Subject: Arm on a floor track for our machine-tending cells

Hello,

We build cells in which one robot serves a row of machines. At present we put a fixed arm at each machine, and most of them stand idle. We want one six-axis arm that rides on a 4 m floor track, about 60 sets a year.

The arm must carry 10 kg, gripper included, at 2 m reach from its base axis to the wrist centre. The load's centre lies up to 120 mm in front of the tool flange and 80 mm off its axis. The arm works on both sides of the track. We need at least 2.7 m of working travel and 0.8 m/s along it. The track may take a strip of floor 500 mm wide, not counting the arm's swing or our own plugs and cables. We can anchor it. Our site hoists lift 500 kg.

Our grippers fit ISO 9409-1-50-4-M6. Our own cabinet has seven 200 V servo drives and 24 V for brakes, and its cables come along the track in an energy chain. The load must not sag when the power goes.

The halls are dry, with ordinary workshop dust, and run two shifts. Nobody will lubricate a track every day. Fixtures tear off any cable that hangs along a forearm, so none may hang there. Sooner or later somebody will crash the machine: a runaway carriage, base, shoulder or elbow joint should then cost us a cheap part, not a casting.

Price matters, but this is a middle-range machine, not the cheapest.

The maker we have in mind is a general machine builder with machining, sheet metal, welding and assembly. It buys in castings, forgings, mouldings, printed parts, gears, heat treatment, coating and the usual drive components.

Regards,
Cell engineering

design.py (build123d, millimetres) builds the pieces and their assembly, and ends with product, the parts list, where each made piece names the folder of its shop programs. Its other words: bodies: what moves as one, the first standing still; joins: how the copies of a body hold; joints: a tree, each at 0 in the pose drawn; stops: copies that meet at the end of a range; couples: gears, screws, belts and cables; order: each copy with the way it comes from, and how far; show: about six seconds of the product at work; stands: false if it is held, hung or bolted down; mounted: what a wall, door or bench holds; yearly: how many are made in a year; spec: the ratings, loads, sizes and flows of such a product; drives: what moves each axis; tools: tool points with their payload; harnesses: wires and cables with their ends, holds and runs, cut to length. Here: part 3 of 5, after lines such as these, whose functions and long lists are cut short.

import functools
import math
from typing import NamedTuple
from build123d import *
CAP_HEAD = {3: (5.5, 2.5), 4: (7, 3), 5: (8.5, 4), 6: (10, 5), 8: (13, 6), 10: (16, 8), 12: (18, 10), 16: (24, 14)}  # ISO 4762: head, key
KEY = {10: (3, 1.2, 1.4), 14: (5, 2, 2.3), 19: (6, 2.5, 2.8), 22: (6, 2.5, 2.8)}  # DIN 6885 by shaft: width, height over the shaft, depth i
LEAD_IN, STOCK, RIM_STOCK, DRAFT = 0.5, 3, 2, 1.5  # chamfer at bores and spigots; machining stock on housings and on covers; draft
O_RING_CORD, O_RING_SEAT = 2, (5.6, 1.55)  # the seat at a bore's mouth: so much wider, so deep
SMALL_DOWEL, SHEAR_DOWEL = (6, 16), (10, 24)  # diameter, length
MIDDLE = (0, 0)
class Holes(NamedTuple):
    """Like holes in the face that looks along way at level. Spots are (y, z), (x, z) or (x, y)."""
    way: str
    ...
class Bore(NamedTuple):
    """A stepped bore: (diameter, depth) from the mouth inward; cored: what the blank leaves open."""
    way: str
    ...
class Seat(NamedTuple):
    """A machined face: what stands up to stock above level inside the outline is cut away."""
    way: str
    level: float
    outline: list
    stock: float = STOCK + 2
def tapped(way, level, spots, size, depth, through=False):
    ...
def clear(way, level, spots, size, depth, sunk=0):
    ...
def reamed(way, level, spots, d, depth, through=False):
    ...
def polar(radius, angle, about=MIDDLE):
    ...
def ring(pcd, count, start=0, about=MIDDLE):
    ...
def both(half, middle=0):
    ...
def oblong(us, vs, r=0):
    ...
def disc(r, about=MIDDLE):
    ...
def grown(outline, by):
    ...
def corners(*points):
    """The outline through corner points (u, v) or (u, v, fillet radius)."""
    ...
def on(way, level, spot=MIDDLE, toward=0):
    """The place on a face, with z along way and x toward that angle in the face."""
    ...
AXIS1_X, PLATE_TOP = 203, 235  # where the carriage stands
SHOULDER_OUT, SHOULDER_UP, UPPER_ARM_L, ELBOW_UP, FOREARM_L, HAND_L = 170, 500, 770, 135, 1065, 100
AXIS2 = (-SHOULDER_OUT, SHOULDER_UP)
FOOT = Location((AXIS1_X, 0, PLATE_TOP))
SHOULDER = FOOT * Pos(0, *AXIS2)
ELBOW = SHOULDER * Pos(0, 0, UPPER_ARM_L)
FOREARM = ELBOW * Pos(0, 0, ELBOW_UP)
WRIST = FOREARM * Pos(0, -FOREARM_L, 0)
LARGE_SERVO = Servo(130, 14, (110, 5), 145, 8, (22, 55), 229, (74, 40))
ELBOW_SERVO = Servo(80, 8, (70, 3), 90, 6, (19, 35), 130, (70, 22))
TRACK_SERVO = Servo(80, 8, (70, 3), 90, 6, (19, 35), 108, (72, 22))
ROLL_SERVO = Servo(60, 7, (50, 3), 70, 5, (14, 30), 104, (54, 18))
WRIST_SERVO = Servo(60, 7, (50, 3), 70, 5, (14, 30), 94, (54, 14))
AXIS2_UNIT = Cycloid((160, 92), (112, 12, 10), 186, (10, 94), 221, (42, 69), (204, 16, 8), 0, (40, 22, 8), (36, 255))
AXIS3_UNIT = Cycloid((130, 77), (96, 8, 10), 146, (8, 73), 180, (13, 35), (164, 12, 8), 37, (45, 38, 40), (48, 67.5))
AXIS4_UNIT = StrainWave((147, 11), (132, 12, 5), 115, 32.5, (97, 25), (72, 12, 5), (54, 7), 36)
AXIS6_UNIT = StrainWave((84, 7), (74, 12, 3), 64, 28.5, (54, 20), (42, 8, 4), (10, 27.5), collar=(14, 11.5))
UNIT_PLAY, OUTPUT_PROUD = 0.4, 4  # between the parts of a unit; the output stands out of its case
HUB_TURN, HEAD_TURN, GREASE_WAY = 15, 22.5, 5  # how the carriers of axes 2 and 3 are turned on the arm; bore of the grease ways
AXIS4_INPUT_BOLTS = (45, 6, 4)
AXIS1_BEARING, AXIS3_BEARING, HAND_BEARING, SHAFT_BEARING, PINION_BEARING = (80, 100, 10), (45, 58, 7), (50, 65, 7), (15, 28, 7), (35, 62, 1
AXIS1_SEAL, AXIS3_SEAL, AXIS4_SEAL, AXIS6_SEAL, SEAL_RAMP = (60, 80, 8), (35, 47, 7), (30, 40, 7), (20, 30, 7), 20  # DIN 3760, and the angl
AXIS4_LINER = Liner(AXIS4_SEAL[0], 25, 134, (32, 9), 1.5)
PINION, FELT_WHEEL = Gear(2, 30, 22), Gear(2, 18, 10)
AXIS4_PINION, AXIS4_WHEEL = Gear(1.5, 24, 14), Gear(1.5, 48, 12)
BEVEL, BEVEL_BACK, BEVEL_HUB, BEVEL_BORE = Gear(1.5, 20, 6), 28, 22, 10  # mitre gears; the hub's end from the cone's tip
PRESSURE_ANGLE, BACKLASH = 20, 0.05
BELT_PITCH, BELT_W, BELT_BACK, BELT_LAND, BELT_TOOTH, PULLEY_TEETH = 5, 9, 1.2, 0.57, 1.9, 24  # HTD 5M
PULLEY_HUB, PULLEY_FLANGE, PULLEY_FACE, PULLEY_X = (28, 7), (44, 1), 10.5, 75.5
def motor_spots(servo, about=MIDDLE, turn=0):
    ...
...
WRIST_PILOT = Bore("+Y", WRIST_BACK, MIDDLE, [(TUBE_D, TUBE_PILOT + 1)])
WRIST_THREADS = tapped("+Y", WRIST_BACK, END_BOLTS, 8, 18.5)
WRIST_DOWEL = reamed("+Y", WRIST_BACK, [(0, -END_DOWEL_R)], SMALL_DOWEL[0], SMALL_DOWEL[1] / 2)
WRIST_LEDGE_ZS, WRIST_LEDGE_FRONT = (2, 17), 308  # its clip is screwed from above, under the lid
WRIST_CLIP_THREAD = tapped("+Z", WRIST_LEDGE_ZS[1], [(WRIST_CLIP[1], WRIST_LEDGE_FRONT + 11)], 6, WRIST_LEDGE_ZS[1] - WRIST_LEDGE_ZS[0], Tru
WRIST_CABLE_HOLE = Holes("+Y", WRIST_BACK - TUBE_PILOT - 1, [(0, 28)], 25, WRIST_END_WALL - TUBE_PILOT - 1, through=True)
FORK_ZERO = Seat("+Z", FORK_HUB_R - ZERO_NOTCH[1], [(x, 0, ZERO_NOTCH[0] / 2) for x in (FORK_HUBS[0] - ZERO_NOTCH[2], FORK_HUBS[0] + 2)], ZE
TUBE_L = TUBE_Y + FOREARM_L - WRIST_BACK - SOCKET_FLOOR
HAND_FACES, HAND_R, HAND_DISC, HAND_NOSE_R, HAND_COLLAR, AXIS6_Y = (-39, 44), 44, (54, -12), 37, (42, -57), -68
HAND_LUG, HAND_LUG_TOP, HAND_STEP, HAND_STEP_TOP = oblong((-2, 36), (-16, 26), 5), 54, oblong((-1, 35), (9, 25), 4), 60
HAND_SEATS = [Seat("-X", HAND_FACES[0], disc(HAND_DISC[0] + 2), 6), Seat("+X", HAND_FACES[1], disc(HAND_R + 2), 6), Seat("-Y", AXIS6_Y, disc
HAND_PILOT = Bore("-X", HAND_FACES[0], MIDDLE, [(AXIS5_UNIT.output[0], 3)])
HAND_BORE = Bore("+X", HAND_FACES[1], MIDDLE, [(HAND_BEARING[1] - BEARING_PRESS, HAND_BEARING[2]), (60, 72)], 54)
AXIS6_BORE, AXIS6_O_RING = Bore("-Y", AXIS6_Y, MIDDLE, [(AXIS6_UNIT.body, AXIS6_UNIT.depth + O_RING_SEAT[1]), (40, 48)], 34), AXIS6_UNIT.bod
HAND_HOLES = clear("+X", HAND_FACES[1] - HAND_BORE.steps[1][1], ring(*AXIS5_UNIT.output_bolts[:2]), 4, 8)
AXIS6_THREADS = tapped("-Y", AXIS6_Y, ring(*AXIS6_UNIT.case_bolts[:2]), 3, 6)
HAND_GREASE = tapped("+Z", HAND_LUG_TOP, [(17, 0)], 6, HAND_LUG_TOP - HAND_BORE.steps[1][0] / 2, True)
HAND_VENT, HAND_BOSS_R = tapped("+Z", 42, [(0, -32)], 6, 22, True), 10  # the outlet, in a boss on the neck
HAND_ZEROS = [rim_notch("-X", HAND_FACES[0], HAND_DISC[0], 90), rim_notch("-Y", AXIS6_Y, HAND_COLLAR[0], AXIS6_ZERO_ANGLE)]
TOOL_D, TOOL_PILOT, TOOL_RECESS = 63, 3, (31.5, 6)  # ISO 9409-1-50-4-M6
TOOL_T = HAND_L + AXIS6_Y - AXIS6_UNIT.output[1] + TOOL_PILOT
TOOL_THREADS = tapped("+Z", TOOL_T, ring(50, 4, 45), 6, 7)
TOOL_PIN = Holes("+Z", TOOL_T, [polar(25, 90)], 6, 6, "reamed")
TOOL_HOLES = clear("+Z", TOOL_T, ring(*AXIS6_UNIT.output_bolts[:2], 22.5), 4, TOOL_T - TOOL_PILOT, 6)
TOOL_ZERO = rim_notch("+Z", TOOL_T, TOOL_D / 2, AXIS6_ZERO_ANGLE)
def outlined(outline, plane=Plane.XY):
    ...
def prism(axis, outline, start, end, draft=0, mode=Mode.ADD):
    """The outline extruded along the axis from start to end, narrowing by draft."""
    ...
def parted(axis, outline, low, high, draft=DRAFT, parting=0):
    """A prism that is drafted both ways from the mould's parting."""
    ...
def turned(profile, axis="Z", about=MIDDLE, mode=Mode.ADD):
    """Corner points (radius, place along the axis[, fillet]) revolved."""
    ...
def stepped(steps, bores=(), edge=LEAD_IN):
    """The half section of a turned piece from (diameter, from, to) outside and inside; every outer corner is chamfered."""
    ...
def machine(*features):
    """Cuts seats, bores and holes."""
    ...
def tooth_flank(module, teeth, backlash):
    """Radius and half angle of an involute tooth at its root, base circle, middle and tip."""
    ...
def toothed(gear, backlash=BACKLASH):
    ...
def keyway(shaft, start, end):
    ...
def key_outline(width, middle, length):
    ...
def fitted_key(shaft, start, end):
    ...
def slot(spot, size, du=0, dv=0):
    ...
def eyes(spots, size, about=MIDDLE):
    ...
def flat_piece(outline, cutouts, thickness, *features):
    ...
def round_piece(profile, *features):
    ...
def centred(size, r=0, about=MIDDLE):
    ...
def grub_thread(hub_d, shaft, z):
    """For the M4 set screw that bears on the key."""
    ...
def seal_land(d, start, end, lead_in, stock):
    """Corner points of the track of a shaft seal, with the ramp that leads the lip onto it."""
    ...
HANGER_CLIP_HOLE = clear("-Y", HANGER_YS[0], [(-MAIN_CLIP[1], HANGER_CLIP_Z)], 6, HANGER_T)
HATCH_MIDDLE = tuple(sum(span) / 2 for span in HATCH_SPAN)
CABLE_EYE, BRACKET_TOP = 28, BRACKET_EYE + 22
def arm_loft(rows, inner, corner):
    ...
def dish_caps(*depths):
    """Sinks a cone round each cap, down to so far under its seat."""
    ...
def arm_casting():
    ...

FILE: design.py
@functools.cache
def arm_room():
    with BuildPart() as room:
        arm_loft(ARM_ROOM_ROWS, ARM_INNER - ARM_WALL - 0.5, ARM_CORNER - ARM_WALL)
        dish_caps(*CAP_WALLS)
        prism("X", DOG_PAD, ARM_INNER, DOG_PAD_X, 10, Mode.SUBTRACT)
        outer, rim = HUB_FACES[1] - 14, HUB_FACES[1] + CAP_WALLS[0]
        turned([(0, outer), (HUB_OPENING, outer), (HUB_OPENING, rim), (HUB_R - 16, rim, 12), (HUB_R - 12, HUB_FLOOR, 8), (0, HUB_FLOOR)], "X")
        outer, rim, inner = HEAD_FACES[1] - 14, HEAD_FACES[1] + CAP_WALLS[1], HEAD_FACES[0] + STOCK
        turned([(0, outer), (HEAD_OPENING, outer), (HEAD_OPENING, rim, 4), (HEAD_R - 9, rim, 6), (HEAD_R - 9, HEAD_FLOOR, 6), (HEAD_EYE, HEAD_FLOOR, 2), (HEAD_EYE, inner), (0, inner)], "X", HEAD)
        prism("X", disc(9, ARM_EARTH.spots[0]), HUB_FLOOR, ARM_EARTH.level - RIM_STOCK, 5, Mode.SUBTRACT)
    return room.part


def make_upper_arm():
    with BuildPart() as arm:
        add(arm_casting())
        add(arm_room(), mode=Mode.SUBTRACT)
        machine(HUB_SEAT, HEAD_SEAT, DOG_SEAT, STOP_LAND, HUB_PILOT, HEAD_PILOT, DOG_SOCKET, DOG_THREAD, *HUB_DOWEL_SLOTS, HUB_ZERO, HEAD_ZERO, HUB_GREASE, HEAD_GREASE)
        machine(HUB_CAP_SEAT, HEAD_CAP_SEAT, HUB_HOLES, HEAD_HOLES, HUB_CAP_THREADS, HEAD_CAP_THREADS, HEAD_CLAMP_THREADS, ARM_EARTH_SEAT, ARM_EARTH)
    return arm.part


HUB_CAP_CUTOUTS, HUB_CAP_SEAM = eyes([spot for spot in HUB_CAP_THREADS.spots if spot[0] > 0], 5), 0.6  # two like halves close round the harness
HUB_CLAMP_THREAD = tapped("+Z", HUB_CAP[1], [(ARM_CLAMP[2] / 2, 0)], 4, HUB_CAP[1], True)
HEAD_CAP_PROFILE = stepped([(HEAD_CAP[0], 0, HEAD_CAP[2] + 1), (2 * HEAD_OPENING + 4, HEAD_CAP[2] + 1, HEAD_CAP[1])], [(2 * HEAD_OPENING - 2, 0, HEAD_CAP[1] - HEAD_CAP[2]), (0, HEAD_CAP[1] - HEAD_CAP[2], HEAD_CAP[1])], 1)
HEAD_CAP_HOLES = clear("+Z", HEAD_CAP[2] + 1, [(y, z - UPPER_ARM_L) for y, z in HEAD_CAP_THREADS.spots], 4, HEAD_CAP[2] + 1)


def hub_cap_outline():
    with BuildSketch() as half:
        Circle(HUB_CAP[0] / 2)
        Circle(CABLE_EYE / 2, mode=Mode.SUBTRACT)
        split(bisect_by=Plane.YZ.offset(HUB_CAP_SEAM / 2))
    return half.face()


def make_hub_cap_half():
    with BuildPart() as cap:
        extrude(hub_cap_outline(), HUB_CAP[1], (0, 0, 1))
        for eye in HUB_CAP_CUTOUTS:
            prism("Z", eye, 0, HUB_CAP[1], mode=Mode.SUBTRACT)
        machine(HUB_CLAMP_THREAD)
    return cap.part


def make_head_cap():
    return round_piece(HEAD_CAP_PROFILE, HEAD_CAP_HOLES)


# ================================================================ elbow
@functools.cache
def elbow_casting():
    """Parted in the forearm's upright plane."""
    front, back = ELBOW_FRONT - 4, ELBOW_BACK + 4
    with BuildPart() as casting:
        side = [(front + 6, ELBOW_CHIN + 4, 6), (back - 64, -4, 60), (back - 6, 40, 6), (back - 6, ELBOW_ROOF + 10, 6), (front + 6, ELBOW_ROOF + 10, 6)]
        add(parted("X", side, *both(ELBOW_HALF + 2), 1.1))
        prism("Y", elbow_section(-BARREL_R, 0.5), front - 1, back + 1, mode=Mode.INTERSECT)
        add(parted("X", disc(BARREL_R), -ELBOW_HALF - STOCK, ELBOW_HALF - 2, 1.1))
        prism("X", grown(COVER_OUTLINE, 3.2), 0, COVER_SPAN[0] + STOCK, 1.1)
        for ear in COVER_EAR_OUTLINES:
            prism("X", grown(ear, 2), 0, COVER_SPAN[0] + STOCK, 1.1)
        for spot in AXIS3_STOP_THREADS.spots:
            prism("X", disc(STOP_COLLAR[0] / 2 + 2, spot), 10 - ELBOW_HALF, AXIS3_STOP_THREADS.level - STOCK, 3)
        add(parted("X", [(*AXIS3_ZERO.spots[0], ZERO_BOSS_R), (0, 10 - BARREL_R, ZERO_BOSS_R + 2)], AXIS3_ZERO.level, AXIS3_ZERO_WAY.level, 1.1))
        for y in RIB_YS:
            rib = parted("X", oblong(both(RIB_W / 2, y), (ELBOW_EAVES - 14, RIB_TOP), RIB_W / 2 - 1), *both(RIB_HALF), 1.1)
            add(rib.fillet(RIB_END, rib.faces().filter_by(Plane.YZ).edges()))
    return casting.part


@functools.cache
def elbow_room():
    """The rooms of the two motors, and the passage between them."""
    front, back = ELBOW_FRONT + 18, ELBOW_BACK - 13
    with BuildPart() as room:
        prism("Y", elbow_section(ELBOW_FLOOR, ELBOW_WALL, 6), front, back)
        prism("X", oblong((front, -96), (58, ELBOW_FLOOR + 20), 12), ELBOW_WALL + 2 - ELBOW_HALF, -2)
        for spot in AXIS3_STOP_THREADS.spots:
            prism("X", disc(STOP_COLLAR[0] / 2, spot), -ELBOW_HALF, 40 - ELBOW_HALF, mode=Mode.SUBTRACT)
        prism("X", grown(COVER_OUTLINE, -7), AXIS3_MOTOR_X + 2, COVER_SPAN[0] + STOCK)
        prism("X", oblong((front + 4, back - 1), (40, ELBOW_FLOOR + 20), 8), AXIS3_MOTOR_X + 4, ELBOW_HALF - ELBOW_WALL - 0.5)
        prism("Y", ELBOW_FRONT_OPENING, ELBOW_FRONT - 5, front + 1)
        prism("Y", ELBOW_BACK_OPENING, back - 1, ELBOW_BACK + 5)
    return room.part


@functools.cache
def elbow_gear_room():
    left, shoulder = -ELBOW_HALF - STOCK, AXIS3_BORE.steps[-1][1] - ELBOW_HALF - 2
    with BuildPart() as room:
        turned(stepped([(AXIS3_UNIT.spigot - 2 * STOCK, left, shoulder), (AXIS3_ROOM[0], shoulder, AXIS3_ROOM[1]), (AXIS3_HUB_BORE.cored, AXIS3_ROOM[1], AXIS3_MOTOR_X + 2)], edge=0), "X")
        prism("X", disc(24, AXIS3_MOTOR), shoulder - 1, AXIS3_ROOM[1])
    return room.part


def make_elbow_housing():
    with BuildPart() as housing:
        add(elbow_casting())
        add(elbow_room(), mode=Mode.SUBTRACT)
        add(elbow_gear_room(), mode=Mode.SUBTRACT)
        machine(AXIS3_SEAT, AXIS3_BORE, AXIS3_HUB_BORE, AXIS3_THREADS, *AXIS3_STOP_SEATS, AXIS3_STOP_THREADS, AXIS3_ZERO, AXIS3_ZERO_WAY)
        machine(COVER_SEAT, AXIS3_MOTOR_SEAT, AXIS3_MOTOR_BORE, AXIS3_MOTOR_THREADS, ELBOW_CLAMP_THREADS, COVER_THREADS)
        machine(ELBOW_FRONT_SEAT, ELBOW_FRONT_THREADS, ELBOW_DOWELS, ELBOW_BACK_SEAT, ELBOW_BACK_THREADS, AXIS3_GREASE, RIB_THREADS)
    return housing.part


def cup(axis, outline, start, end, draft, edge):
    """A drafted solid with the edge of its small end rounded."""
    with BuildPart() as solid:
        prism(axis, outline, start, end, draft)
        fillet(solid.faces().sort_by(getattr(Axis, axis))[-1].edges(), edge)
    return solid.part


@functools.cache
def motor_cover_casting():
    rim = COVER_SPAN[0] - RIM_STOCK
    with BuildPart() as casting:
        add(cup("X", grown(COVER_OUTLINE, 0.5), rim, COVER_SPAN[1], 1.1, 4))
        prism("X", grown(COVER_OUTLINE, 0.5 + COVER_BAND[0]), rim, COVER_SPAN[0] + COVER_BAND[1], 2)
        for ear in COVER_EAR_OUTLINES:
            prism("X", ear, rim, COVER_SPAN[0] + COVER_BAND[1] - 1, 3)
    return casting.part


def motor_cover_room():
    return cup("X", grown(COVER_OUTLINE, 0.5 - COVER_WALL), COVER_SPAN[0] - RIM_STOCK, COVER_SPAN[1] - COVER_WALL, 1.1, 3)


MOTOR_COVER_SEAT = COVER_SEAT._replace(way="-X")
MOTOR_COVER_HOLES = clear("+X", COVER_SPAN[0] + COVER_BAND[1] - 1, COVER_EARS, 4, COVER_BAND[1] - 1, 3)


def make_motor_cover():
    with BuildPart() as cover:
        add(motor_cover_casting())
        add(motor_cover_room(), mode=Mode.SUBTRACT)
        machine(MOTOR_COVER_SEAT, MOTOR_COVER_HOLES)
    return cover.part


@functools.cache
def rear_cover_casting():
    rim = ELBOW_BACK - RIM_STOCK
    with BuildPart() as casting:
        prism("Y", elbow_section(BARREL_R + 5, 1, 8), rim, ELBOW_BACK + REAR_COVER_FLANGE + 1.5, 3)
        add(cup("Y", REAR_COVER_BODY, rim, ELBOW_BACK + REAR_COVER_DEPTH, 4, 9))
    return casting.part


def rear_cover_room():
    return cup("Y", grown(REAR_COVER_BODY, -COVER_WALL), ELBOW_BACK - RIM_STOCK, ELBOW_BACK + REAR_COVER_DEPTH - COVER_WALL, 4, 5)


REAR_COVER_SEAT = ELBOW_BACK_SEAT._replace(way="-Y")
REAR_COVER_HOLES = clear("+Y", ELBOW_BACK + REAR_COVER_FLANGE + 1.5, ELBOW_BACK_THREADS.spots, 4, REAR_COVER_FLANGE + 1.5, 1.5)


def make_rear_cover():
    with BuildPart() as cover:
        add(rear_cover_casting())
        add(rear_cover_room(), mode=Mode.SUBTRACT)
        machine(REAR_COVER_SEAT, REAR_COVER_HOLES)
    return cover.part


# ================================================================ axis 4 and forearm
@functools.cache
def gear_case_casting():
    """Parted at the back of its plate."""
    end = NECK_END - STOCK
    with BuildPart() as casting:
        prism("Y", [(x, z - ELBOW_UP, r) for x, z, r in elbow_section(ELBOW_CHIN + 6, 0, 12)], ELBOW_FRONT + STOCK, CASE_FRONT, DRAFT)
        turned([(0, end), (NECK_RS[1] - 1, end), (NECK_RS[1], NECK_STEP), (NECK_RS[0] - 1.5, NECK_STEP + 1), (NECK_RS[0], ELBOW_FRONT + STOCK), (0, ELBOW_FRONT + STOCK)], "Y")
        prism("Y", oblong(both(HUMP_R), (0, AXIS4_MOTOR[1] + HUMP_R), 14), CASE_FRONT, NECK_STEP + 5, 2)
        prism("Y", NECK_LUG, CASE_FRONT, NECK_LUG_END, 2)
    return casting.part


@functools.cache
def gear_case_room():
    with BuildPart() as room:
        turned([(0, NECK_END - STOCK), (NECK_ROOM / 2 + 2.5, NECK_END - STOCK), (NECK_ROOM / 2, CASE_FRONT - 1, 6), (0, CASE_FRONT - 1)], "Y")
        prism("Y", disc(AXIS4_MOTOR_BORE.cored / 2, AXIS4_MOTOR), ELBOW_FRONT + STOCK, ELBOW_FRONT + STOCK - AXIS4_MOTOR_BORE.steps[-1][1])
    return room.part

def make_axis_4_case():
    with BuildPart() as case:
        add(gear_case_casting())
        add(gear_case_room(), mode=Mode.SUBTRACT)
        machine(CASE_BACK_SEAT, AXIS4_MOTOR_BORE, AXIS4_MOTOR_THREADS, CASE_DOWEL, CASE_DOWEL_SLOT, CASE_CLAMP_THREADS)
        machine(NECK_SEAT, NECK_BORE, NECK_SEAL_BORE, NECK_THREADS, CASE_HOLES, POINTER_SEAT, POINTER_THREADS, AXIS4_GREASE, AXIS4_DRAIN, AXIS4_VENT)
    return case.part


def make_zero_pointer():
    return flat_piece(centred(POINTER), [], POINTER[2], POINTER_TONGUE, POINTER_HOLES, POINTER_PIN)


ADAPTER_PROFILE = stepped([(ADAPTER_D, 0, ADAPTER_T)], [(AXIS4_UNIT.output[0], 0, ADAPTER_PILOT), (AXIS4_LINER.seat[0] + LINER_PLAY, ADAPTER_PILOT, ADAPTER_PILOT + LINER_SEAT),
                                                        (AXIS4_LINER.bore + 1, ADAPTER_PILOT + LINER_SEAT, ADAPTER_T - TUBE_PILOT), (TUBE_D, ADAPTER_T - TUBE_PILOT, ADAPTER_T)])
END_SOCKET = Bore("+Z", END_COLLAR_TOP, MIDDLE, [(TUBE_D + WELD_PLAY, END_COLLAR_TOP - SOCKET_FLOOR), (FLANGE_BORE, END_COLLAR_TOP + FLANGE_SPIGOT[1] + 1)], FLANGE_BORE - 2)


def make_forearm_adapter():
    return round_piece(ADAPTER_PROFILE, ADAPTER_HOLES, ADAPTER_THREADS, ADAPTER_PIN, ADAPTER_DOWEL)


def root_profile(stock=0):
    spigot, end, rim = FLANGE_SPIGOT[0] / 2, -FLANGE_SPIGOT[1], ROOT_FLANGE[0] / 2
    ground = [(spigot - LEAD_IN, end), (spigot + stock, end + LEAD_IN + stock), (spigot + stock, -stock), (rim - LEAD_IN - stock, -stock)]
    rest = stepped([(FLANGE_SPIGOT[0], end, 0), (ROOT_FLANGE[0], 0, ROOT_FLANGE[1]), (ROOT_COLLAR[0], ROOT_FLANGE[1], ROOT_COLLAR[1])], [(FLANGE_BORE, end, SOCKET_FLOOR), (TUBE_D + WELD_PLAY, SOCKET_FLOOR, ROOT_COLLAR[1])])
    return ground + rest[rest.index((rim, LEAD_IN)):]


def make_root_flange():
    return round_piece(root_profile(), ROOT_HOLES, ROOT_DOWEL)


def make_forearm_tube():
    return make_ring(TUBE_D - 2 * TUBE_WALL, TUBE_D, TUBE_L, 0)


def make_end_flange():
    with BuildPart() as flange:
        prism("Z", END_FLANGE, 0, END_FLANGE_T)
        prism("Z", disc(ROOT_COLLAR[0] / 2), END_FLANGE_T, END_COLLAR_TOP)
        prism("Z", disc(FLANGE_SPIGOT[0] / 2), 0, -FLANGE_SPIGOT[1])
        machine(END_SOCKET, END_HOLES, END_DOWEL)
    return flange.part


# ================================================================ wrist
def nose_outline(inset=0):
    tip, high = NOSE_TIP + inset, NOSE_HIGH - inset
    return corners((tip, -high, NOSE_R - inset), (FORK_ROOT + 30, -high), (FORK_ROOT + 30, high), (tip, high, NOSE_R - inset))


@functools.cache
def wrist_casting():
    """Parted in the plane of axes 4 and 5."""
    half, back, high = WRIST_HALF + 4, WRIST_BACK + 4, WRIST_HIGH + 4
    plan = corners((-half, -CHEEK_R - 10), (half, -CHEEK_R - 10), (half, back - 22, 12), (half - 16, back, 6), (16 - half, back, 6), (-half, back - 22, 12))
    side = [(0, 0, CHEEK_R), (FORK_ROOT - 40, 60 - WRIST_HIGH, 60), (back + 5, -WRIST_HIGH, 0), (back + 5, WRIST_HIGH, 0), (FORK_ROOT - 40, WRIST_HIGH - 60, 60)]
    gap = grown(oblong(both(FORK_HALF), (-2 * CHEEK_R, FORK_ROOT), 20), high * math.tan(math.radians(DRAFT)))
    with BuildPart() as casting:
        add(parted("Z", plan, *both(high)))
        prism("X", side, *both(half + 1), mode=Mode.INTERSECT)
        prism("Y", oblong(both(half + 0.5), both(WRIST_HIGH + 0.5), 13), -2 * CHEEK_R, back + 1, mode=Mode.INTERSECT)
        for level in both(high):
            prism("Z", gap, level, 0, DRAFT, Mode.SUBTRACT)
        prism("X", nose_outline(), *both(FORK_HALF + 4))
        for reach, rise in ((NOSE_TIP - 3, 24), (NOSE_TIP + 12, NOSE_HIGH + 3)):  # two steps stiffen the root of the fork
            add(parted("Z", oblong(both(NOSE_RIB_HALF), (reach, FORK_ROOT + 5), 5), *both(rise), 3))
        prism("X", disc(FORK_HUB_R), -FORK_HALF - 4, FORK_HUBS[0])
        prism("X", disc(FORK_HUB_R), FORK_HUBS[1], FORK_HALF + 4)
        prism("Z", grown(LID_OUTLINE, 2), WRIST_HIGH - 1, LID_Z + 2, 10)
        prism("Z", LID_RIB, WRIST_HIGH - 1, LID_Z - 0.5, 10)
    return casting.part


@functools.cache
def wrist_room():
    inner, outer = FORK_HALF - 2, WRIST_HALF + 5
    with BuildPart() as room:
        prism("Y", oblong(both(inner), both(WRIST_HIGH - WRIST_WALL), 6), FORK_ROOT + WRIST_WALL + 1, WRIST_BACK - WRIST_END_WALL)
        for x, z in END_BOLTS:  # bosses for the forearm's screws
            prism("Y", disc(14, (x * 1.1, z * 1.1)), WRIST_BACK - 26, WRIST_BACK, mode=Mode.SUBTRACT)
        prism("X", nose_outline(WRIST_WALL), *both(inner))
        prism("Z", LID_OPENING, 0, LID_Z + 2)
        prism("Y", oblong((6, FORK_HALF + 4), WRIST_LEDGE_ZS, 2), WRIST_LEDGE_FRONT, WRIST_BACK, mode=Mode.SUBTRACT)
        for side, y in ((-1, AXIS5_MOTOR_Y), (1, AXIS6_MOTOR_Y)):
            prism("X", SIDE_POCKET, side * (WRIST_MOTOR_X + 2), side * outer)
            prism("X", oblong(both(33, y), both(33), 5), 0, side * outer)  # the motor goes in here
            prism("X", oblong(both(13, y), (0, 44), 3), side * (inner - 10), side * outer)
        shoulder = AXIS5_THREADS.level - 2
        turned(stepped([(AXIS5_BORE.steps[0][0] - 2 * STOCK, -outer, shoulder), (AXIS5_BORE.cored, shoulder, 0), (TRUNNION_SEAT.cored, 0, outer)], edge=0), "X")
    return room.part


def make_wrist_housing():
    with BuildPart() as housing:
        add(wrist_casting())
        add(wrist_room(), mode=Mode.SUBTRACT)
        machine(*WRIST_SIDE_SEATS, *WRIST_MOTOR_SEATS, AXIS5_BORE, TRUNNION_SEAT, *MOTOR_PLATE_THREADS, *SIDE_COVER_THREADS, AXIS5_THREADS, TRUNNION_THREADS)
        machine(LID_SEAT, LID_THREADS, WRIST_BACK_SEAT, WRIST_PILOT, WRIST_THREADS, WRIST_DOWEL, WRIST_CABLE_HOLE, WRIST_CLIP_THREAD, FORK_ZERO)
    return housing.part


def make_wrist_lid():
    return flat_piece(LID_OUTLINE, eyes(LID_THREADS.spots, 4), LID_T)


def side_cover_casting():
    return cup("Z", SIDE_COVER_OUTLINE, -RIM_STOCK, SIDE_COVER_H, 3, 4)


def side_cover_room():
    return cup("Z", grown(SIDE_COVER_OUTLINE, -SIDE_COVER_RIM), -RIM_STOCK, SIDE_COVER_H - COVER_WALL, 3, 4)


SIDE_COVER_SEAT = Seat("-Z", 0, oblong((-CHEEK_R, 328), both(CHEEK_R)))


def make_side_cover():
    with BuildPart() as cover:
        add(side_cover_casting())
        add(side_cover_room(), mode=Mode.SUBTRACT)
        machine(SIDE_COVER_SEAT, SIDE_COVER_HOLES)
    return cover.part


MOTOR_PLATE_CUTOUTS = [slot(spot, 5, du=BELT_TAKE_UP) for spot in MOTOR_PLATE_SLOTS]
MOTOR_PLATE_BORE = Bore("-Z", 0, MIDDLE, [(WRIST_SERVO.pilot[0], MOTOR_PLATE[2] + 0.5)], WRIST_SERVO.pilot[0] - 2)
WRIST_MOTOR_THREADS = tapped("-Z", 0, motor_spots(WRIST_SERVO), 5, MOTOR_PLATE[2], True)


def make_motor_plate():
    return flat_piece(centred(MOTOR_PLATE, 5), MOTOR_PLATE_CUTOUTS, MOTOR_PLATE[2], MOTOR_PLATE_BORE, WRIST_MOTOR_THREADS)


@functools.cache
def hand_casting():
    """Parted in the plane of axes 5 and 6."""
    left, right, front = HAND_FACES[0] - STOCK, HAND_FACES[1] + STOCK, AXIS6_Y - STOCK
    with BuildPart() as casting:
        turned([(0, left - 1), (HAND_DISC[0], left - 1), (HAND_DISC[0], HAND_DISC[1], 4), (HAND_R, HAND_DISC[1] + 2, 3), (HAND_R, right + 1), (0, right + 1)], "X")
        turned([(0, front - 1), (HAND_COLLAR[0], front - 1), (HAND_COLLAR[0], HAND_COLLAR[1] - 1), (HAND_NOSE_R, HAND_COLLAR[1] + 1), (HAND_NOSE_R, 0), (0, 0)], "Y")
        prism("Z", HAND_LUG, 0, HAND_LUG_TOP, 2)
        prism("Z", HAND_STEP, 0, HAND_STEP_TOP, 2)
        prism("Z", disc(HAND_BOSS_R, HAND_VENT.spots[0]), 0, HAND_VENT.level, 2)
        add(parted("Z", oblong((left, right), (front, 2 * HAND_R)), *both(2 * HAND_R)), mode=Mode.INTERSECT)
    return casting.part


@functools.cache
def hand_room():
    shoulder = AXIS6_Y + AXIS6_BORE.steps[0][1] - 2
    with BuildPart() as room:
        prism("X", disc(HAND_BORE.cored / 2), HAND_HOLES.level + 2, HAND_FACES[1] + 6)
        turned(stepped([(AXIS6_UNIT.body - 2 * STOCK, AXIS6_Y - 6, shoulder), (AXIS6_BORE.cored, shoulder, 0)], edge=0), "Y")
    return room.part


def make_tilting_body():
    with BuildPart() as body:
        add(hand_casting())
        add(hand_room(), mode=Mode.SUBTRACT)
        machine(*HAND_SEATS, HAND_PILOT, HAND_BORE, AXIS6_BORE, HAND_HOLES, AXIS6_THREADS, HAND_GREASE, HAND_VENT, *HAND_ZEROS)
    return body.part


# The cross shaft's bearings are tight on the shaft; their outer rings slide into H7 seats, each against its shoulder
TRUNNION_PROFILE = stepped(TRUNNION_STEPS, [(AXIS6_SEAL[1], TRUNNION_STEPS[0][1], SHAFT_BEARING_XS[0] - 1), (SHAFT_BEARING[1], SHAFT_BEARING_XS[0] - 1, SHAFT_BEARING_XS[0] + SHAFT_BEARING[2]),
                                            (TRUNNION_BORE, SHAFT_BEARING_XS[0] + SHAFT_BEARING[2], SHAFT_BEARING_XS[1]),
                                            (SHAFT_BEARING[1], SHAFT_BEARING_XS[1], TRUNNION_STEPS[-1][2])])
KEYSEATS = [Seat("+X", shaft / 2 + KEY[shaft][1] - KEY[shaft][0], key_outline(KEY[shaft][0], middle, length), KEY[shaft][0] - KEY[shaft][1]) for shaft, middle, length in CROSS_SHAFT_KEYS]
TOOL_PROFILE = stepped([(TOOL_D, 0, TOOL_T)], [(AXIS6_UNIT.output[0], 0, TOOL_PILOT), (0, TOOL_PILOT, TOOL_T - TOOL_RECESS[1]), (TOOL_RECESS[0], TOOL_T - TOOL_RECESS[1], TOOL_T)])


def make_trunnion():
    return round_piece(TRUNNION_PROFILE, TRUNNION_HOLES)


def cross_shaft_profile(stock=0):
    """The collar slopes at both ends: the seal slides on over one, and the other clears the bearing's own seal."""
    plain, (d, start, end) = stepped(CROSS_SHAFT_STEPS, edge=0.4), CROSS_SHAFT_STEPS[1]
    wide = [k for k, (r, _) in enumerate(plain) if r > SHAFT_BEARING[0] / 2]
    ramp = seal_land(d, start, end, 1, stock)[1:]
    return [*plain[:wide[0]], *[(r, start + end - z) for r, z in ramp[::-1]], *ramp, *plain[wide[-1] + 1:]]


def make_cross_shaft():
    return round_piece(cross_shaft_profile(), *KEYSEATS)


def make_tool_flange():
    return round_piece(TOOL_PROFILE, TOOL_THREADS, TOOL_PIN, TOOL_HOLES, TOOL_ZERO)


# ================================================================ bought parts
def hexagon(across_flats):
    return [(*spot, 0) for spot in ring(across_flats / math.cos(math.radians(30)), 6, 30)]


@functools.cache
def make_screw(standard, size, length):
    head, key = CAP_HEAD[size]
    shank = [(0, -length), (0.4 * size, -length), (size / 2, 0.1 * size - length), (size / 2, 0)]
    top, key, crown = {"ISO4762": (size, key, [(head / 2, 0), (head / 2, 0.9 * size), (head / 2 - 0.1 * size, size)]),
                       "ISO7380": (0.55 * size, 0.62 * size, [(0.95 * size, 0), (0.95 * size, 0.1 * size), (0.75 * size, 0.33 * size), (0.42 * size, 0.55 * size)]),
                       "ISO4026": (0, size / 2, [])}[standard]
    with BuildPart() as screw:
        turned([*shank, *crown, (0, top)])
        prism("Z", hexagon(key), top - 0.45 * size, top, mode=Mode.SUBTRACT)
    return screw.part


def make_ring(inside, outside, length, edge=0.3):
    return round_piece(stepped([(outside, 0, length)], [(inside, 0, length)], edge))


def make_dowel(size, press=0):
    d, length = size
    return make_ring(0, d + press, length, d / 10)


def make_spring_pin(size):
    d, length = size
    with BuildPart() as pin:
        turned(stepped([(d, 0, length)], [(d - 2 * SPRING_PIN_WALL, 0, length)], 0.4))
        prism("Z", oblong((0, d), both(SPRING_PIN_WALL / 4)), 0, length, mode=Mode.SUBTRACT)
    return pin.part


M3_WASHER, M6_WASHER, M6_LOCK_NUT = (3.2, 7, 0.5), (6.4, 12, 1.6), (10, 5.2, 7)  # ISO 7089; ISO 7040: flats, hexagon, height


def make_lock_nut():
    flats, body, height = M6_LOCK_NUT
    with BuildPart() as nut:
        prism("Z", [(v, u, 0) for u, v, _ in hexagon(flats)[::-1]], 0, body)
        turned(stepped([(flats - 0.6, 1, height)]))
        Hole(3)
    return nut.part


def raceway(size, play=0):
    """The outside of a bearing's inner ring, with the groove for its balls."""
    bore, outside, width = size
    land, groove, (start, end) = bore + 0.32 * (outside - bore) + 2 * play, bore + 0.18 * (outside - bore) + 2 * play, both(width / 5 - play, width / 2)
    return [(land, 10 * play, start), (groove, start, end), (land, end, width - 10 * play)]


def make_inner_ring(size):
    return round_piece(stepped(raceway(size), [(size[0], 0, size[2])], 0.3))


def make_outer_ring(size):
    """With its balls and shields."""
    bore, outside, width = size
    balls, race = raceway(size, 0.05), outside - 0.32 * (outside - bore)
    return round_piece(stepped([(outside, 0, width)], [(race, 0, balls[0][1]), *balls, (race, balls[-1][2], width)], 0.3))


def make_shaft_seal(size):
    shaft, bore, w = size[0] / 2, size[1] / 2, size[2]
    return round_piece([(shaft + 1, 0), (bore, 0), (bore, w), (bore - 1.3, w), (bore - 1.3, 2), (shaft + 2.2, 2), (shaft + 2.4, w - 0.5), (shaft + 1.4, w - 0.5), (shaft, 0.72 * w), (shaft, 0.66 * w)])


def make_o_ring(bore):
    with BuildPart() as o_ring:
        Torus((bore + O_RING_CORD) / 2, O_RING_CORD / 2)
    return o_ring.part


POWER_PLUG, ENCODER_PLUG, PLUG_THREAD = (23, 34, 50, 22, 36), (17, 25, 42, 14, 28), 8  # thread, barrel, its length, outlet, its reach
LARGE_SERVO_SOCKETS = [(POWER_PLUG, 78, -160), (ENCODER_PLUG, 48, -249)]  # plug, the socket's end, its place along the motor
SHAFT_END_THREADS = {servo: tapped("+Z", servo.shaft[1], [MIDDLE], size, depth) for servo, size, depth in ((LARGE_SERVO, 8, 19), (ELBOW_SERVO, 5, 12.5), (ROLL_SERVO, 5, 12.5))}  # DIN 332 D
TERMINALS = {ELBOW_SERVO: (18, -126, -106, 12), TRACK_SERVO: (20, -106, -90, 20), ROLL_SERVO: (10, -92, -36, 12), WRIST_SERVO: (10, -92, -36, 12)}  # half width, from, to, height
TRACK_SOCKET_X = (TRACK_SERVO.frame + TERMINALS[TRACK_SERVO][3]) / 2  # the track motor stands in the open, and has two sealed M12 sockets


def rotor_steps(servo, play=0):
    front, shoulder = play - servo.flange, shaft_shoulder(servo)
    return [(0.45 * servo.frame + 2 * play, -0.8 * servo.length - play, front), (servo.shaft[0] + 6 + 2 * play, front, shoulder), (servo.shaft[0] + 2 * play, shoulder, servo.shaft[1])]


def fluted(servo, inset=0):
    """A motor's section, with a flute at each corner for the screws."""
    half, notch = servo.frame / 2 - inset, servo.pcd / 2 * math.sqrt(0.5) - CAP_HEAD[servo.screw][0] / 2 - servo.frame / 25 - inset
    quarter = [(half, notch, 1), (notch, notch, 0.11 * servo.frame + inset), (notch, half, 1)]
    return corners(*[(*polar(math.hypot(u, v), math.degrees(math.atan2(v, u)) + 90 * k), r) for k in range(4) for u, v, r in quarter])


def make_servo(servo):
    """Stator, brake and encoder in their case; a seam parts the front shield from the stator."""
    half, shield, seam = servo.frame / 2, -0.22 * servo.length, servo.frame / 50
    with BuildPart() as motor:
        prism("Z", centred((servo.frame, servo.frame), servo.frame / 10), -servo.flange, 0)
        prism("Z", fluted(servo, 0.8), shield + seam, -servo.flange)
        prism("Z", fluted(servo, 0.8 + seam), shield, shield + seam)
        prism("Z", fluted(servo), -servo.length, shield)
        turned(stepped([(servo.cap[0], -servo.length - servo.cap[1], 5 - servo.length)], edge=2))
        turned(stepped([(servo.pilot[0], -2, servo.pilot[1])]))
        if servo in TERMINALS:
            prism("X", oblong(both(TERMINALS[servo][0]), TERMINALS[servo][1:3], 1), half - 2, half + TERMINALS[servo][3])
        else:
            for plug, end, z in LARGE_SERVO_SOCKETS:
                turned(stepped([(plug[1], 25, end - PLUG_THREAD), (plug[0], end - PLUG_THREAD, end)]), "X", (0, z))
        turned(stepped(rotor_steps(servo, UNIT_PLAY), edge=0), mode=Mode.SUBTRACT)
        machine(clear("-Z", -servo.flange, motor_spots(servo), servo.screw, servo.flange))
    return motor.part


def make_rotor(servo):
    d, length = servo.shaft
    with BuildPart() as rotor:
        turned(stepped(rotor_steps(servo)))
        fitted_key(d, 0.25 * length, length - 2)
        if servo in SHAFT_END_THREADS:
            machine(SHAFT_END_THREADS[servo])
    return rotor.part


def make_angled_plug(plug):
    thread, barrel, length, outlet, reach = plug
    with BuildPart() as shell:
        turned(stepped([(barrel, 0, 0.35 * length), (barrel - 5, 0.35 * length, 0.42 * length), (barrel - 2, 0.42 * length, length)], [(thread, 0, PLUG_THREAD + 1), (0, PLUG_THREAD + 1, length)], 1))
        prism("X", disc(outlet / 2, (0, 0.72 * length)), 0, reach)
    return shell.part


def carrier_threads(unit):
    pcd, count, size = unit.carrier_bolts
    return tapped("-Z", 0, ring(pcd, count), size, 2 * size)


CARRIER_DOWELS = reamed("-Z", 0, ring(HUB_DOWEL_PCD, 2, -HUB_TURN), SHEAR_DOWEL[0], SHEAR_DOWEL[1] / 2 - 0.5)


def make_cycloid_case(unit):
    pcd, count, size = unit.case_bolts
    steps = [(unit.spigot, unit.case[0], unit.flange[0]), (unit.flange_d, *unit.flange), (unit.spigot, unit.flange[1], unit.case[1])]
    return round_piece(stepped(steps, [(unit.carrier[0] + UNIT_PLAY, *unit.case)], 1), clear("-Z", unit.flange[0], ring(pcd, count), size, unit.flange[1] - unit.flange[0]))


def make_cycloid_carrier(unit, *features):
    """With its crankshafts, discs and the angular contact pair."""
    (d, length), step = unit.carrier, unit.hub[2] - UNIT_PLAY
    grease_way = Holes("-Z", 0, [polar(*unit.port)], GREASE_WAY, length, through=True)
    return round_piece(stepped([(d, 0, length)], [(unit.bore, 0, step), (unit.hub[0] + UNIT_PLAY, step, length)]), carrier_threads(unit), grease_way, *features)


def make_centre_gear(unit, gear, teeth_from, end):
    with BuildPart() as wheel:
        extrude(Pos(0, 0, teeth_from) * Face(toothed(gear).outer_wire(), [Wire.make_circle(unit.hub[0] / 2)]), gear.width, (0, 0, 1))
        turned(stepped([(unit.hub[0], unit.hub[2], end)], [(unit.hub[1], unit.hub[2], end)]))
    return wheel.part


INPUT_GEAR_FLOOR = DISC_FACES[1] - AXIS2_X - LARGE_SERVO.shaft[1]
INPUT_GEAR_HOLE = clear("-Z", AXIS2_UNIT.hub[2], [MIDDLE], 8, INPUT_GEAR_FLOOR - AXIS2_UNIT.hub[2], 8)


def make_input_gear():
    """The motor's sleeve and the stem that carries the sun."""
    (sleeve, stem, start), floor, shaft = AXIS2_UNIT.hub, INPUT_GEAR_FLOOR, LARGE_SERVO.shaft[0]
    end = floor + LARGE_SERVO.shaft[1] - 8
    with BuildPart() as gear:
        turned(stepped([(stem, start, floor - 6), (sleeve, floor - 6, end)], [(0, start, floor), (shaft, floor, end)]))
        keyway(shaft, floor, end)
        machine(INPUT_GEAR_HOLE)
    return gear.part


def output_threads(unit):
    pcd, count, size = unit.output_bolts
    return tapped("+Z", unit.output[1], ring(pcd, count), size, 2 * size + 1)


def make_wave_case(unit):
    (flange_d, flange_t), (pcd, count, size), top = unit.flange, unit.case_bolts, unit.output[1] - OUTPUT_PROUD
    steps = [(unit.body, -unit.depth, 0), (flange_d, 0, flange_t), (unit.body, flange_t, top)]
    return round_piece(stepped(steps, [((unit.collar or unit.shaft)[0] + UNIT_PLAY, -unit.depth, 2), (unit.output[0] + UNIT_PLAY, 2, top)]), clear("+Z", flange_t, ring(pcd, count), size, flange_t))


def make_wave_output(unit):
    """Flexspline and the inner ring of the crossed roller bearing."""
    span = 2 + UNIT_PLAY, unit.output[1]
    return round_piece(stepped([(unit.output[0], *span)], [(unit.bore, *span)]), output_threads(unit))


AXIS4_INPUT_THREADS = tapped("-Z", -AXIS4_UNIT.depth - AXIS4_UNIT.shaft[1], AXIS4_WHEEL_HOLES.spots, AXIS4_INPUT_BOLTS[2], 8)


def make_wave_generator(unit):
    d, end = unit.shaft[0], -unit.depth - unit.shaft[1]
    with BuildPart() as shaft:
        turned(stepped([(d, end, 2)], [(unit.bore, end, 2)]))
        if unit.collar:
            turned(stepped([(unit.collar[0], -unit.depth - unit.collar[1], 2)]))
        machine(AXIS4_INPUT_THREADS) if unit.bore else fitted_key(d, end + 2, end + 4 + d)
    return shaft.part


GEARBOX_H = GEARBOX_BODY[1] + GEARBOX_HEAD

GEARBOX_THREADS = [tapped("+Z", 0, DRIVE_PLATE_HOLES.spots, 6, 14), tapped("-Z", -GEARBOX_H, motor_spots(TRACK_SERVO), 6, 14)]
GEARBOX_END_THREAD = tapped("+Z", GEARBOX_SHAFT[1], [MIDDLE], 8, 19)
GEARBOX_JOURNAL, GEARBOX_SUN = 32, -20
COUPLING_GRUB = grub_thread(GEARBOX_JOURNAL, TRACK_SERVO.shaft[0], 16 - GEARBOX_H)


def make_gearbox_case():
    with BuildPart() as case:
        prism("Z", centred((GEARBOX_BODY[0],) * 2, 12), -GEARBOX_BODY[1], 0)
        prism("Z", centred((GEARBOX_FRAME,) * 2, 5), -GEARBOX_H, -GEARBOX_BODY[1])
        turned(stepped([(GEARBOX_NOSE[0], -2, GEARBOX_NOSE[1] - 1)]))
        machine(Bore("-Z", -GEARBOX_H, MIDDLE, [(TRACK_SERVO.pilot[0], 4), (GEARBOX_JOURNAL + UNIT_PLAY, GEARBOX_H + GEARBOX_NOSE[1])]), *GEARBOX_THREADS)
        machine(Holes("+X", GEARBOX_FRAME / 2, COUPLING_GRUB.spots, 9, GEARBOX_FRAME / 2))  # the key's way to the coupling
    return case.part


def make_gearbox_output():
    with BuildPart() as shaft:
        turned(stepped([(GEARBOX_JOURNAL, GEARBOX_SUN, GEARBOX_NOSE[1]), (GEARBOX_SHAFT[0], GEARBOX_NOSE[1], GEARBOX_SHAFT[1])]))
        fitted_key(GEARBOX_SHAFT[0], GEARBOX_NOSE[1] + 1, GEARBOX_SHAFT[1] - 1)
        machine(GEARBOX_END_THREAD)
    return shaft.part


def make_gearbox_input():
    start, end = 6 - GEARBOX_H, GEARBOX_SUN - UNIT_PLAY
    floor = start + TRACK_SERVO.shaft[1]
    with BuildPart() as coupling:
        turned(stepped([(GEARBOX_JOURNAL, start, end)], [(TRACK_SERVO.shaft[0], start, floor), (0, floor, end)]))
        keyway(TRACK_SERVO.shaft[0], start, floor)
        machine(COUPLING_GRUB)
    return coupling.part


PULLEY_R = PULLEY_TEETH * BELT_PITCH / (2 * math.pi)
PULLEY_GRUB, BEVEL_GRUB = grub_thread(PULLEY_HUB[0], WRIST_SERVO.shaft[0], PULLEY_HUB[1] / 2), grub_thread(BEVEL_HUB, BEVEL_BORE, BEVEL_BACK - 5)
BELT_X = PULLEY_X + PULLEY_HUB[1] + PULLEY_FLANGE[1] + PULLEY_FACE / 2


def belt_teeth(count, place, play=0):
    """Corners of count belt teeth; place gives the point so far along and inside the pitch line."""
    tooth = [(-1.4 - play, BELT_LAND), (-0.8 - play, BELT_LAND + BELT_TOOTH + play), (0.8 + play, BELT_LAND + BELT_TOOTH + play), (1.4 + play, BELT_LAND)]
    return Wire.make_polygon([place(k * BELT_PITCH + along, inside) for k in range(count) for along, inside in tooth])


def make_pulley(flanged):
    """Only the motor's pulley has flanges, so the endless belt slides onto the other from the side."""
    start, bore = PULLEY_HUB[1] + PULLEY_FLANGE[1], WRIST_SERVO.shaft[0]
    end = start + PULLEY_FACE + PULLEY_FLANGE[1]
    with BuildPart() as pulley:
        turned(stepped([(PULLEY_HUB[0], 0, end)], [(bore, 0, end)]))
        for z in (PULLEY_HUB[1], start + PULLEY_FACE) if flanged else ():
            turned(stepped([(PULLEY_FLANGE[0], z, z + PULLEY_FLANGE[1])], [(PULLEY_HUB[0] - 2, z, z + PULLEY_FLANGE[1])]))
        keyway(bore, 0, end)
        machine(PULLEY_GRUB)
        grooves = belt_teeth(PULLEY_TEETH, lambda along, inside: polar(PULLEY_R - inside, math.degrees(along / PULLEY_R)), 0.2)
        extrude(Pos(0, 0, start) * Face(grooves, [Wire.make_circle(PULLEY_HUB[0] / 2)]), PULLEY_FACE, (0, 0, 1))
    return pulley.part


def make_belt(span):
    half = span + math.pi * PULLEY_R

    def place(along, inside):
        side, along = (1, along % half) if along % (2 * half) < half else (-1, along % half)
        x, y = (along - span / 2, inside - PULLEY_R) if along < span else polar(PULLEY_R - inside, math.degrees((along - span) / PULLEY_R) - 90, (span / 2, 0))
        return span / 2 + side * x, side * y

    back = outlined([(x, 0, PULLEY_R + BELT_BACK) for x in (0, span)]).wire()
    with BuildPart() as belt:
        extrude(Pos(0, 0, -BELT_W / 2) * Face(back, [belt_teeth(round(2 * half / BELT_PITCH), place)]), BELT_W, (0, 0, 1))
    return belt.part


def make_mitre_gear():
    pitch_r, lean = BEVEL.module * BEVEL.teeth / 2, math.sqrt(0.5)
    cone = pitch_r / lean
    toe = 1 - BEVEL.width / cone
    flank = tooth_flank(BEVEL.module, BEVEL.teeth / lean, 2 * BACKLASH)
    heel = [Vector(pitch_r + (r - cone) * lean, r * math.radians(half), pitch_r - (r - cone) * lean) for r, half in [(flank[0][0] - 0.5, flank[0][1]), *flank]]
    heel += [Vector(p.X, -p.Y, p.Z) for p in heel[::-1]]
    root = heel[1]
    with BuildPart() as gear:
        turned([(BEVEL_BORE / 2, 0.99 * toe * root.Z), (0.99 * toe * root.X, 0.99 * toe * root.Z), (1.01 * root.X, 1.01 * root.Z), (BEVEL_HUB / 2, root.Z + 3), (BEVEL_HUB / 2, BEVEL_BACK), (BEVEL_BORE / 2, BEVEL_BACK)])
        keyway(BEVEL_BORE, 0, BEVEL_BACK)
        machine(BEVEL_GRUB)
        with PolarLocations(0, BEVEL.teeth):
            add(Solid.make_loft([Wire.make_polygon([p * share for p in heel]) for share in (toe, 1)], True))
    return gear.part


def make_key(shaft, length):
    width = KEY[shaft][0]
    return flat_piece(key_outline(width, 0, length), [], width)


def make_buffer():
    return round_piece(stepped([(BUFFER_STUD[0], -BUFFER_STUD[1], 0), (BUFFER_D, 0, BUFFER_L)], edge=1))


def make_post(post):
    flats, size, length = post
    with BuildPart() as spacer:
        prism("Z", hexagon(flats), 0, length)
        prism("Z", disc(size / 2), -1.5 * size, 0)
        machine(tapped("+Z", length, [MIDDLE], size, 2 * size))
    return spacer.part


def make_p_clip(clip):
    d, reach = clip
    with BuildPart() as band:
        prism("Y", disc(d / 2 + CLIP_BAND, (0, d / 2 + CLIP_BAND)), *both(CLIP_W / 2 + 1))
        prism("Z", oblong((1, reach + CLIP_W / 2), both(CLIP_W / 2), 3), 0, CLIP_TAB)
        prism("Y", disc(d / 2, (0, d / 2 + CLIP_BAND)), *both(CLIP_W), mode=Mode.SUBTRACT)
        machine(clear("+Z", CLIP_TAB, [(reach, 0)], 6, CLIP_TAB))
    return band.part


def make_cable_clamp(clamp):
    return flat_piece(centred(clamp, 10), [disc(clamp[3] / 2), *eyes(ring(clamp[2], 2), 4)], CLAMP_T)


GROMMET_LIP, GROMMET_BORE = (36, 2), 24


def make_grommet():
    lip, t = GROMMET_LIP
    return round_piece(stepped([(PLATE_BORES[1].steps[0][0], -PLATE_T, 0), (lip, 0, t)], [(GROMMET_BORE, -PLATE_T, t)]))


NIPPLE_THREAD, FITTING_L = 5.5, 16


def make_grease_nipple():
    with BuildPart() as nipple:
        turned([(0, -NIPPLE_THREAD), (3, -NIPPLE_THREAD), (3, 3), (2.45, 4.4), (2.45, 5.8), (3.25, 6.8), (3.25, 7.9), (1.6, 10.5), (0, 10.5)])
        prism("Z", hexagon(7), 0, 3)
        prism("Z", disc(1.25), -NIPPLE_THREAD, 3, mode=Mode.SUBTRACT)
    return nipple.part


def make_oil_fitting():
    with BuildPart() as fitting:
        prism("Z", hexagon(10), 0, 6)
        turned(stepped([(6, -NIPPLE_THREAD, 0), (9, 0, FITTING_L)]))
        Hole(1.25)
    return fitting.part


def eared_box(size, ears):
    """A unit that hangs under the plate by two ears, with its inlet and outlet; the pump's inlet is its filler."""
    with BuildPart() as unit:
        prism("Z", centred(size, 5), 0, size[2])
        prism("Z", [(*spot, 6) for spot in ears], 0, EAR_T)
        prism("X", disc(4.5, (0, OIL_Z)), *both(size[0] / 2 + FITTING_L))
        machine(clear("+Z", EAR_T, ears, 5, EAR_T))
    return unit.part


def make_limit_switch():
    return flat_piece(centred((SWITCH_BODY[0], SWITCH_BODY[2]), 2), [slot((u, 0), 3, dv=SWITCH_SLIDE) for u in SWITCH_BOLTS], SWITCH_BODY[1])


SOCKET_FLANGE_T, SOCKET_TAIL = 3, 12


def make_power_socket():
    with BuildPart() as socket:
        add(flat_piece(centred((POWER_SOCKET[0] + 22, POWER_SOCKET[1]), 4), eyes(POWER_SOCKET_BOLTS, 4), SOCKET_FLANGE_T))
        prism("Z", centred(POWER_SOCKET, 4), 0, POWER_SOCKET[2])
        prism("Z", grown(centred(POWER_CUTOUT, 3), -1), -SOCKET_TAIL, 0)
        prism("Z", centred(POWER_CUTOUT, 3), POWER_SOCKET[2] - SOCKET_TAIL, POWER_SOCKET[2], mode=Mode.SUBTRACT)
    return socket.part


def make_round_socket(size):
    with BuildPart() as socket:
        add(flat_piece(centred((ROUND_SOCKET_FLANGE,) * 2, 3), eyes(ROUND_SOCKET_BOLTS, 3), SOCKET_FLANGE_T))
        turned(stepped([(size[1], -SOCKET_TAIL, 1), (size[0], 1, 22)], [(0, -SOCKET_TAIL, 10), (size[0] - 3, 10, 22)]))
    return socket.part


BATTERY_THREADS = tapped("-Z", 0, BATTERY_BOLTS, 3, 7)


def make_battery():
    return flat_piece(centred(BATTERY, 4), [], BATTERY[2], BATTERY_THREADS)


# ================================================================ places
def heads(frame, holes, lift=0):
    """Where screw heads bear: in the holes' counterbores, or lift above tapped holes."""
    return [frame * on(holes.way, holes.level, spot) * Pos(0, 0, lift - holes.sink[1]) for spot in holes.spots]


def floors(frame, holes):
    """Where dowels stand in their blind holes."""
    return heads(frame, holes, -holes.depth)


def grub(frame, thread, shaft, length):
    return frame * on("+X", shaft / 2 + KEY[shaft][1] + length, thread.spots[0])


def motor_heads(place, servo):
    return heads(place, clear("-Z", -servo.flange, motor_spots(servo), servo.screw, servo.flange))


def clamp_heads(*places):
    return [place * Pos(*spot, CLAMP_T) for place in places for spot in ring(MAIN_CLAMP[2], 2)]


def o_ring_in(frame, bore, step=0):
    return frame * on(bore.way, bore.level, bore.spot) * Pos(0, 0, O_RING_SEAT[1] / 2 - bore.steps[step][1])


def on_rack(gear, x):
    """The way in which a tooth points when the gear at x meshes with the rack."""
    return 90 + math.degrees((AXIS1_X + x) % RACK_PITCH / (gear.module * gear.teeth / 2))


def clip_at(screw, clip):
    """A P-clip whose screw stands at that place."""
    return screw * Pos(-clip[1], 0, 0)


STRIPS = [Location((x, side * RAIL_Y, BEAM_H), (0, 0, 90 - 90 * side)) for side in (-1, 1) for x in both(STRIP_L / 2)]
TRAYS = [Location((0, TRAY_Y, BEAM_H), (0, 0, turn)) for turn in (0, 180)]
RAILS = [Location((0, y, RAIL_Z)) for y in both(RAIL_Y)]
GUIDE_BLOCKS = [rail * Location((AXIS1_X + x, 0, 0), (0, 0, turn)) for rail in RAILS for x, turn in zip(BLOCK_XS, (180, 0))]  # grease nipples outward
RACKS = [Location((x, RACK_Y, RACK_Z)) for x in RACK_XS]
STOPS = [Location((side * STOP_X, *BUFFER_AT), (0, 90 - 90 * side, 0)) for side in (1, -1)]
STRIKER = Location((CARRIAGE_X, 0, 0))
SWITCH = STRIKER * on("+X", STRIKER_T / 2, SWITCH_AT, 90)
PUMP, METER, OILER = (FOOT * on("-Z", -PLATE_T, spot, toward) for spot, toward in ((PUMP_AT, 0), (METER_AT, 0), (FELT, 180)))
GEARBOX, GEARBOX_OUTPUT = (FOOT * on("-Z", DRIVE_PLATE[2], DRIVE, toward) for toward in (180, on_rack(PINION, DRIVE[0])))
TRACK_MOTOR = GEARBOX * Pos(0, 0, -GEARBOX_H)
TRACK_PINION = FOOT * on("+Z", PINION_Z, DRIVE, on_rack(PINION, DRIVE[0]))
DRAW = FOOT * Pos(DRAW_X, DRAW_Y, 0)
PANEL, HATCH = FOOT * on("-Y", BOX_BACK + PANEL_T), FOOT * on("+X", HATCH_X)
BOARD_PLACE, BATTERY_PLACE = FOOT * on("-Y", BOX_BACK - BOARD_POST[2], BOARD_AT), FOOT * on("-X", HATCH_X, HATCH_MIDDLE)
POWER_INLET, TRACK_INLET, SIGNAL_INLET = (FOOT * on("+Y", BOX_BACK + PANEL_T, spot) for spot in (POWER_SOCKET_AT, TRACK_SOCKET_AT, SIGNAL_SOCKET_AT))
EARTH_LUGS = [FOOT * on("-Y", BOX_BACK, EARTH_AT, -90), FOOT * on("-X", DISC_FACES[0], TURRET_EARTH.spots[0], 180), SHOULDER * on("-X", ARM_EARTH.level, ARM_EARTH.spots[0]),
              *[FOOT * on("+X", -BOX_ROOM_HALF, spot, 180) for spot in BASE_EARTH.spots], FOOT * on("-Z", -PLATE_T, PLATE_EARTH.spots[0], 270)]
PLATE_POST = heads(FOOT, TRACK_CLIP_THREADS)[0]
SMALL_CLIP_SCREWS = [place * Rot(0, 0, turn) for place, turn in zip(heads(FOOT, TRACK_CLIP_THREADS)[1:], (0, -90))]
MAIN_CLIP_SCREW = heads(FOOT, HANGER_CLIP_HOLE)[0] * Rot(0, 0, 180)
MIDDLE_CLIP_SCREW, WRIST_CLIP_SCREW = PLATE_POST * Location((0, 0, SHORT_POST[2]), (0, 0, -90)), heads(WRIST, WRIST_CLIP_THREAD)[0]
ZERO_BLOCK, ZERO_POINTER = FOOT * on("+Z", BASE_H, POST_CAP_AT), FOREARM * on("-X", POINTER_X, (POINTER_Y, 0), 180)
UNIT1, UNIT2, UNIT3 = FOOT * on("+Z", AXIS1_Z), SHOULDER * on("+X", AXIS2_X), ELBOW * on("+X", AXIS3_X)
UNIT4, UNIT5, UNIT6 = FOREARM * on("-Y", NECK_END), WRIST * on("+X", AXIS5_X, toward=90), WRIST * on("-Y", AXIS6_Y)
MOTOR1, MOTOR2 = FOOT * on("-Z", AXIS1_MOTOR_Z, AXIS1_MOTOR), FOOT * on("-X", DISC_FACES[1], AXIS2)
MOTOR3, MOTOR4 = ELBOW * on("-X", AXIS3_MOTOR_X, AXIS3_MOTOR, LOBE_ANGLE + 180), FOREARM * on("-Y", ELBOW_FRONT, AXIS4_MOTOR)
MOTOR5, MOTOR6 = WRIST * on("-X", -WRIST_MOTOR_X, (AXIS5_MOTOR_Y, 0), 90), WRIST * on("+X", WRIST_MOTOR_X, (AXIS6_MOTOR_Y, 0), 90)
ROTOR4 = MOTOR4 * Rot(0, 0, 180 / AXIS4_PINION.teeth)
PINION1 = FOOT * on("+Z", AXIS1_PINION_Z, AXIS1_MOTOR)
PINION3 = ELBOW * on("+X", AXIS3_WHEEL_X - 1, AXIS3_MOTOR, LOBE_ANGLE + 180)
PINION4 = FOREARM * on("+Y", AXIS4_WHEEL_Y - AXIS4_WHEEL.width - 1, AXIS4_MOTOR, 180 / AXIS4_PINION.teeth)
END_WASHERS = [TRACK_PINION * on("-Z", PINION_RECESS[1]), PINION1 * on("-Z", AXIS1_PINION_RECESS)]
SMALL_END_WASHERS = [pinion * on("-Z", 0) for pinion in (PINION3, PINION4)]
WHEEL4, ADAPTER, ROOT = (FOREARM * on("-Y", y) for y in (AXIS4_WHEEL_Y, ADAPTER_Y, ROOT_Y))
POWER_PLUGS, ENCODER_PLUGS = ([motor * on("+X", end - PLUG_THREAD, (0, z), toward) for motor, toward in zip((MOTOR1, MOTOR2), outlets)] for (_, end, z), outlets in zip(LARGE_SERVO_SOCKETS, ((90, 0), (150, 0))))
HUB_CAP_PLACE, HEAD_CAP_PLACE = SHOULDER * on("-X", HUB_FACES[1]), ELBOW * on("-X", HEAD_FACES[1])
HOOD, GLAND_PLACE = (FOOT * on("+Z", z, toward=90) for z in HOOD_ZS)
ARM_CLAMPS = [FOOT * on("-X", BRACKET_XS[0], (0, BRACKET_EYE)), HUB_CAP_PLACE * Pos(0, 0, HUB_CAP[1])]
SMALL_CLAMPS = [FOOT * on("+Y", WEB_YS[1], TRACK_CLAMP_AT), ELBOW * on("-X", HEAD_FLOOR), ELBOW * on("+X", AXIS3_MOTOR_X + CLAMP_POST[2], toward=LOBE_ANGLE + 90)]
MAIN_CLAMP_PLACE, WRIST_CLAMP_PLACE = FOOT * on("+Y", HANGER_YS[1], MAIN_CLAMP_AT), FOREARM * on("+Y", ELBOW_FRONT)
MOTOR_PLATES = [WRIST * on("-X", -WRIST_MOTOR_X, (AXIS5_MOTOR_Y, 0)), WRIST * on("+X", WRIST_MOTOR_X, (AXIS6_MOTOR_Y, 0))]
SIDE_COVERS = [WRIST * on(seat.way, seat.level) for seat in WRIST_SIDE_SEATS]
PULLEYS = [WRIST * on(way, side * PULLEY_X, (y, 0), 90) for way, side, y in (("-X", -1, AXIS5_MOTOR_Y), ("-X", -1, 0), ("+X", 1, AXIS6_MOTOR_Y), ("+X", 1, 0))]
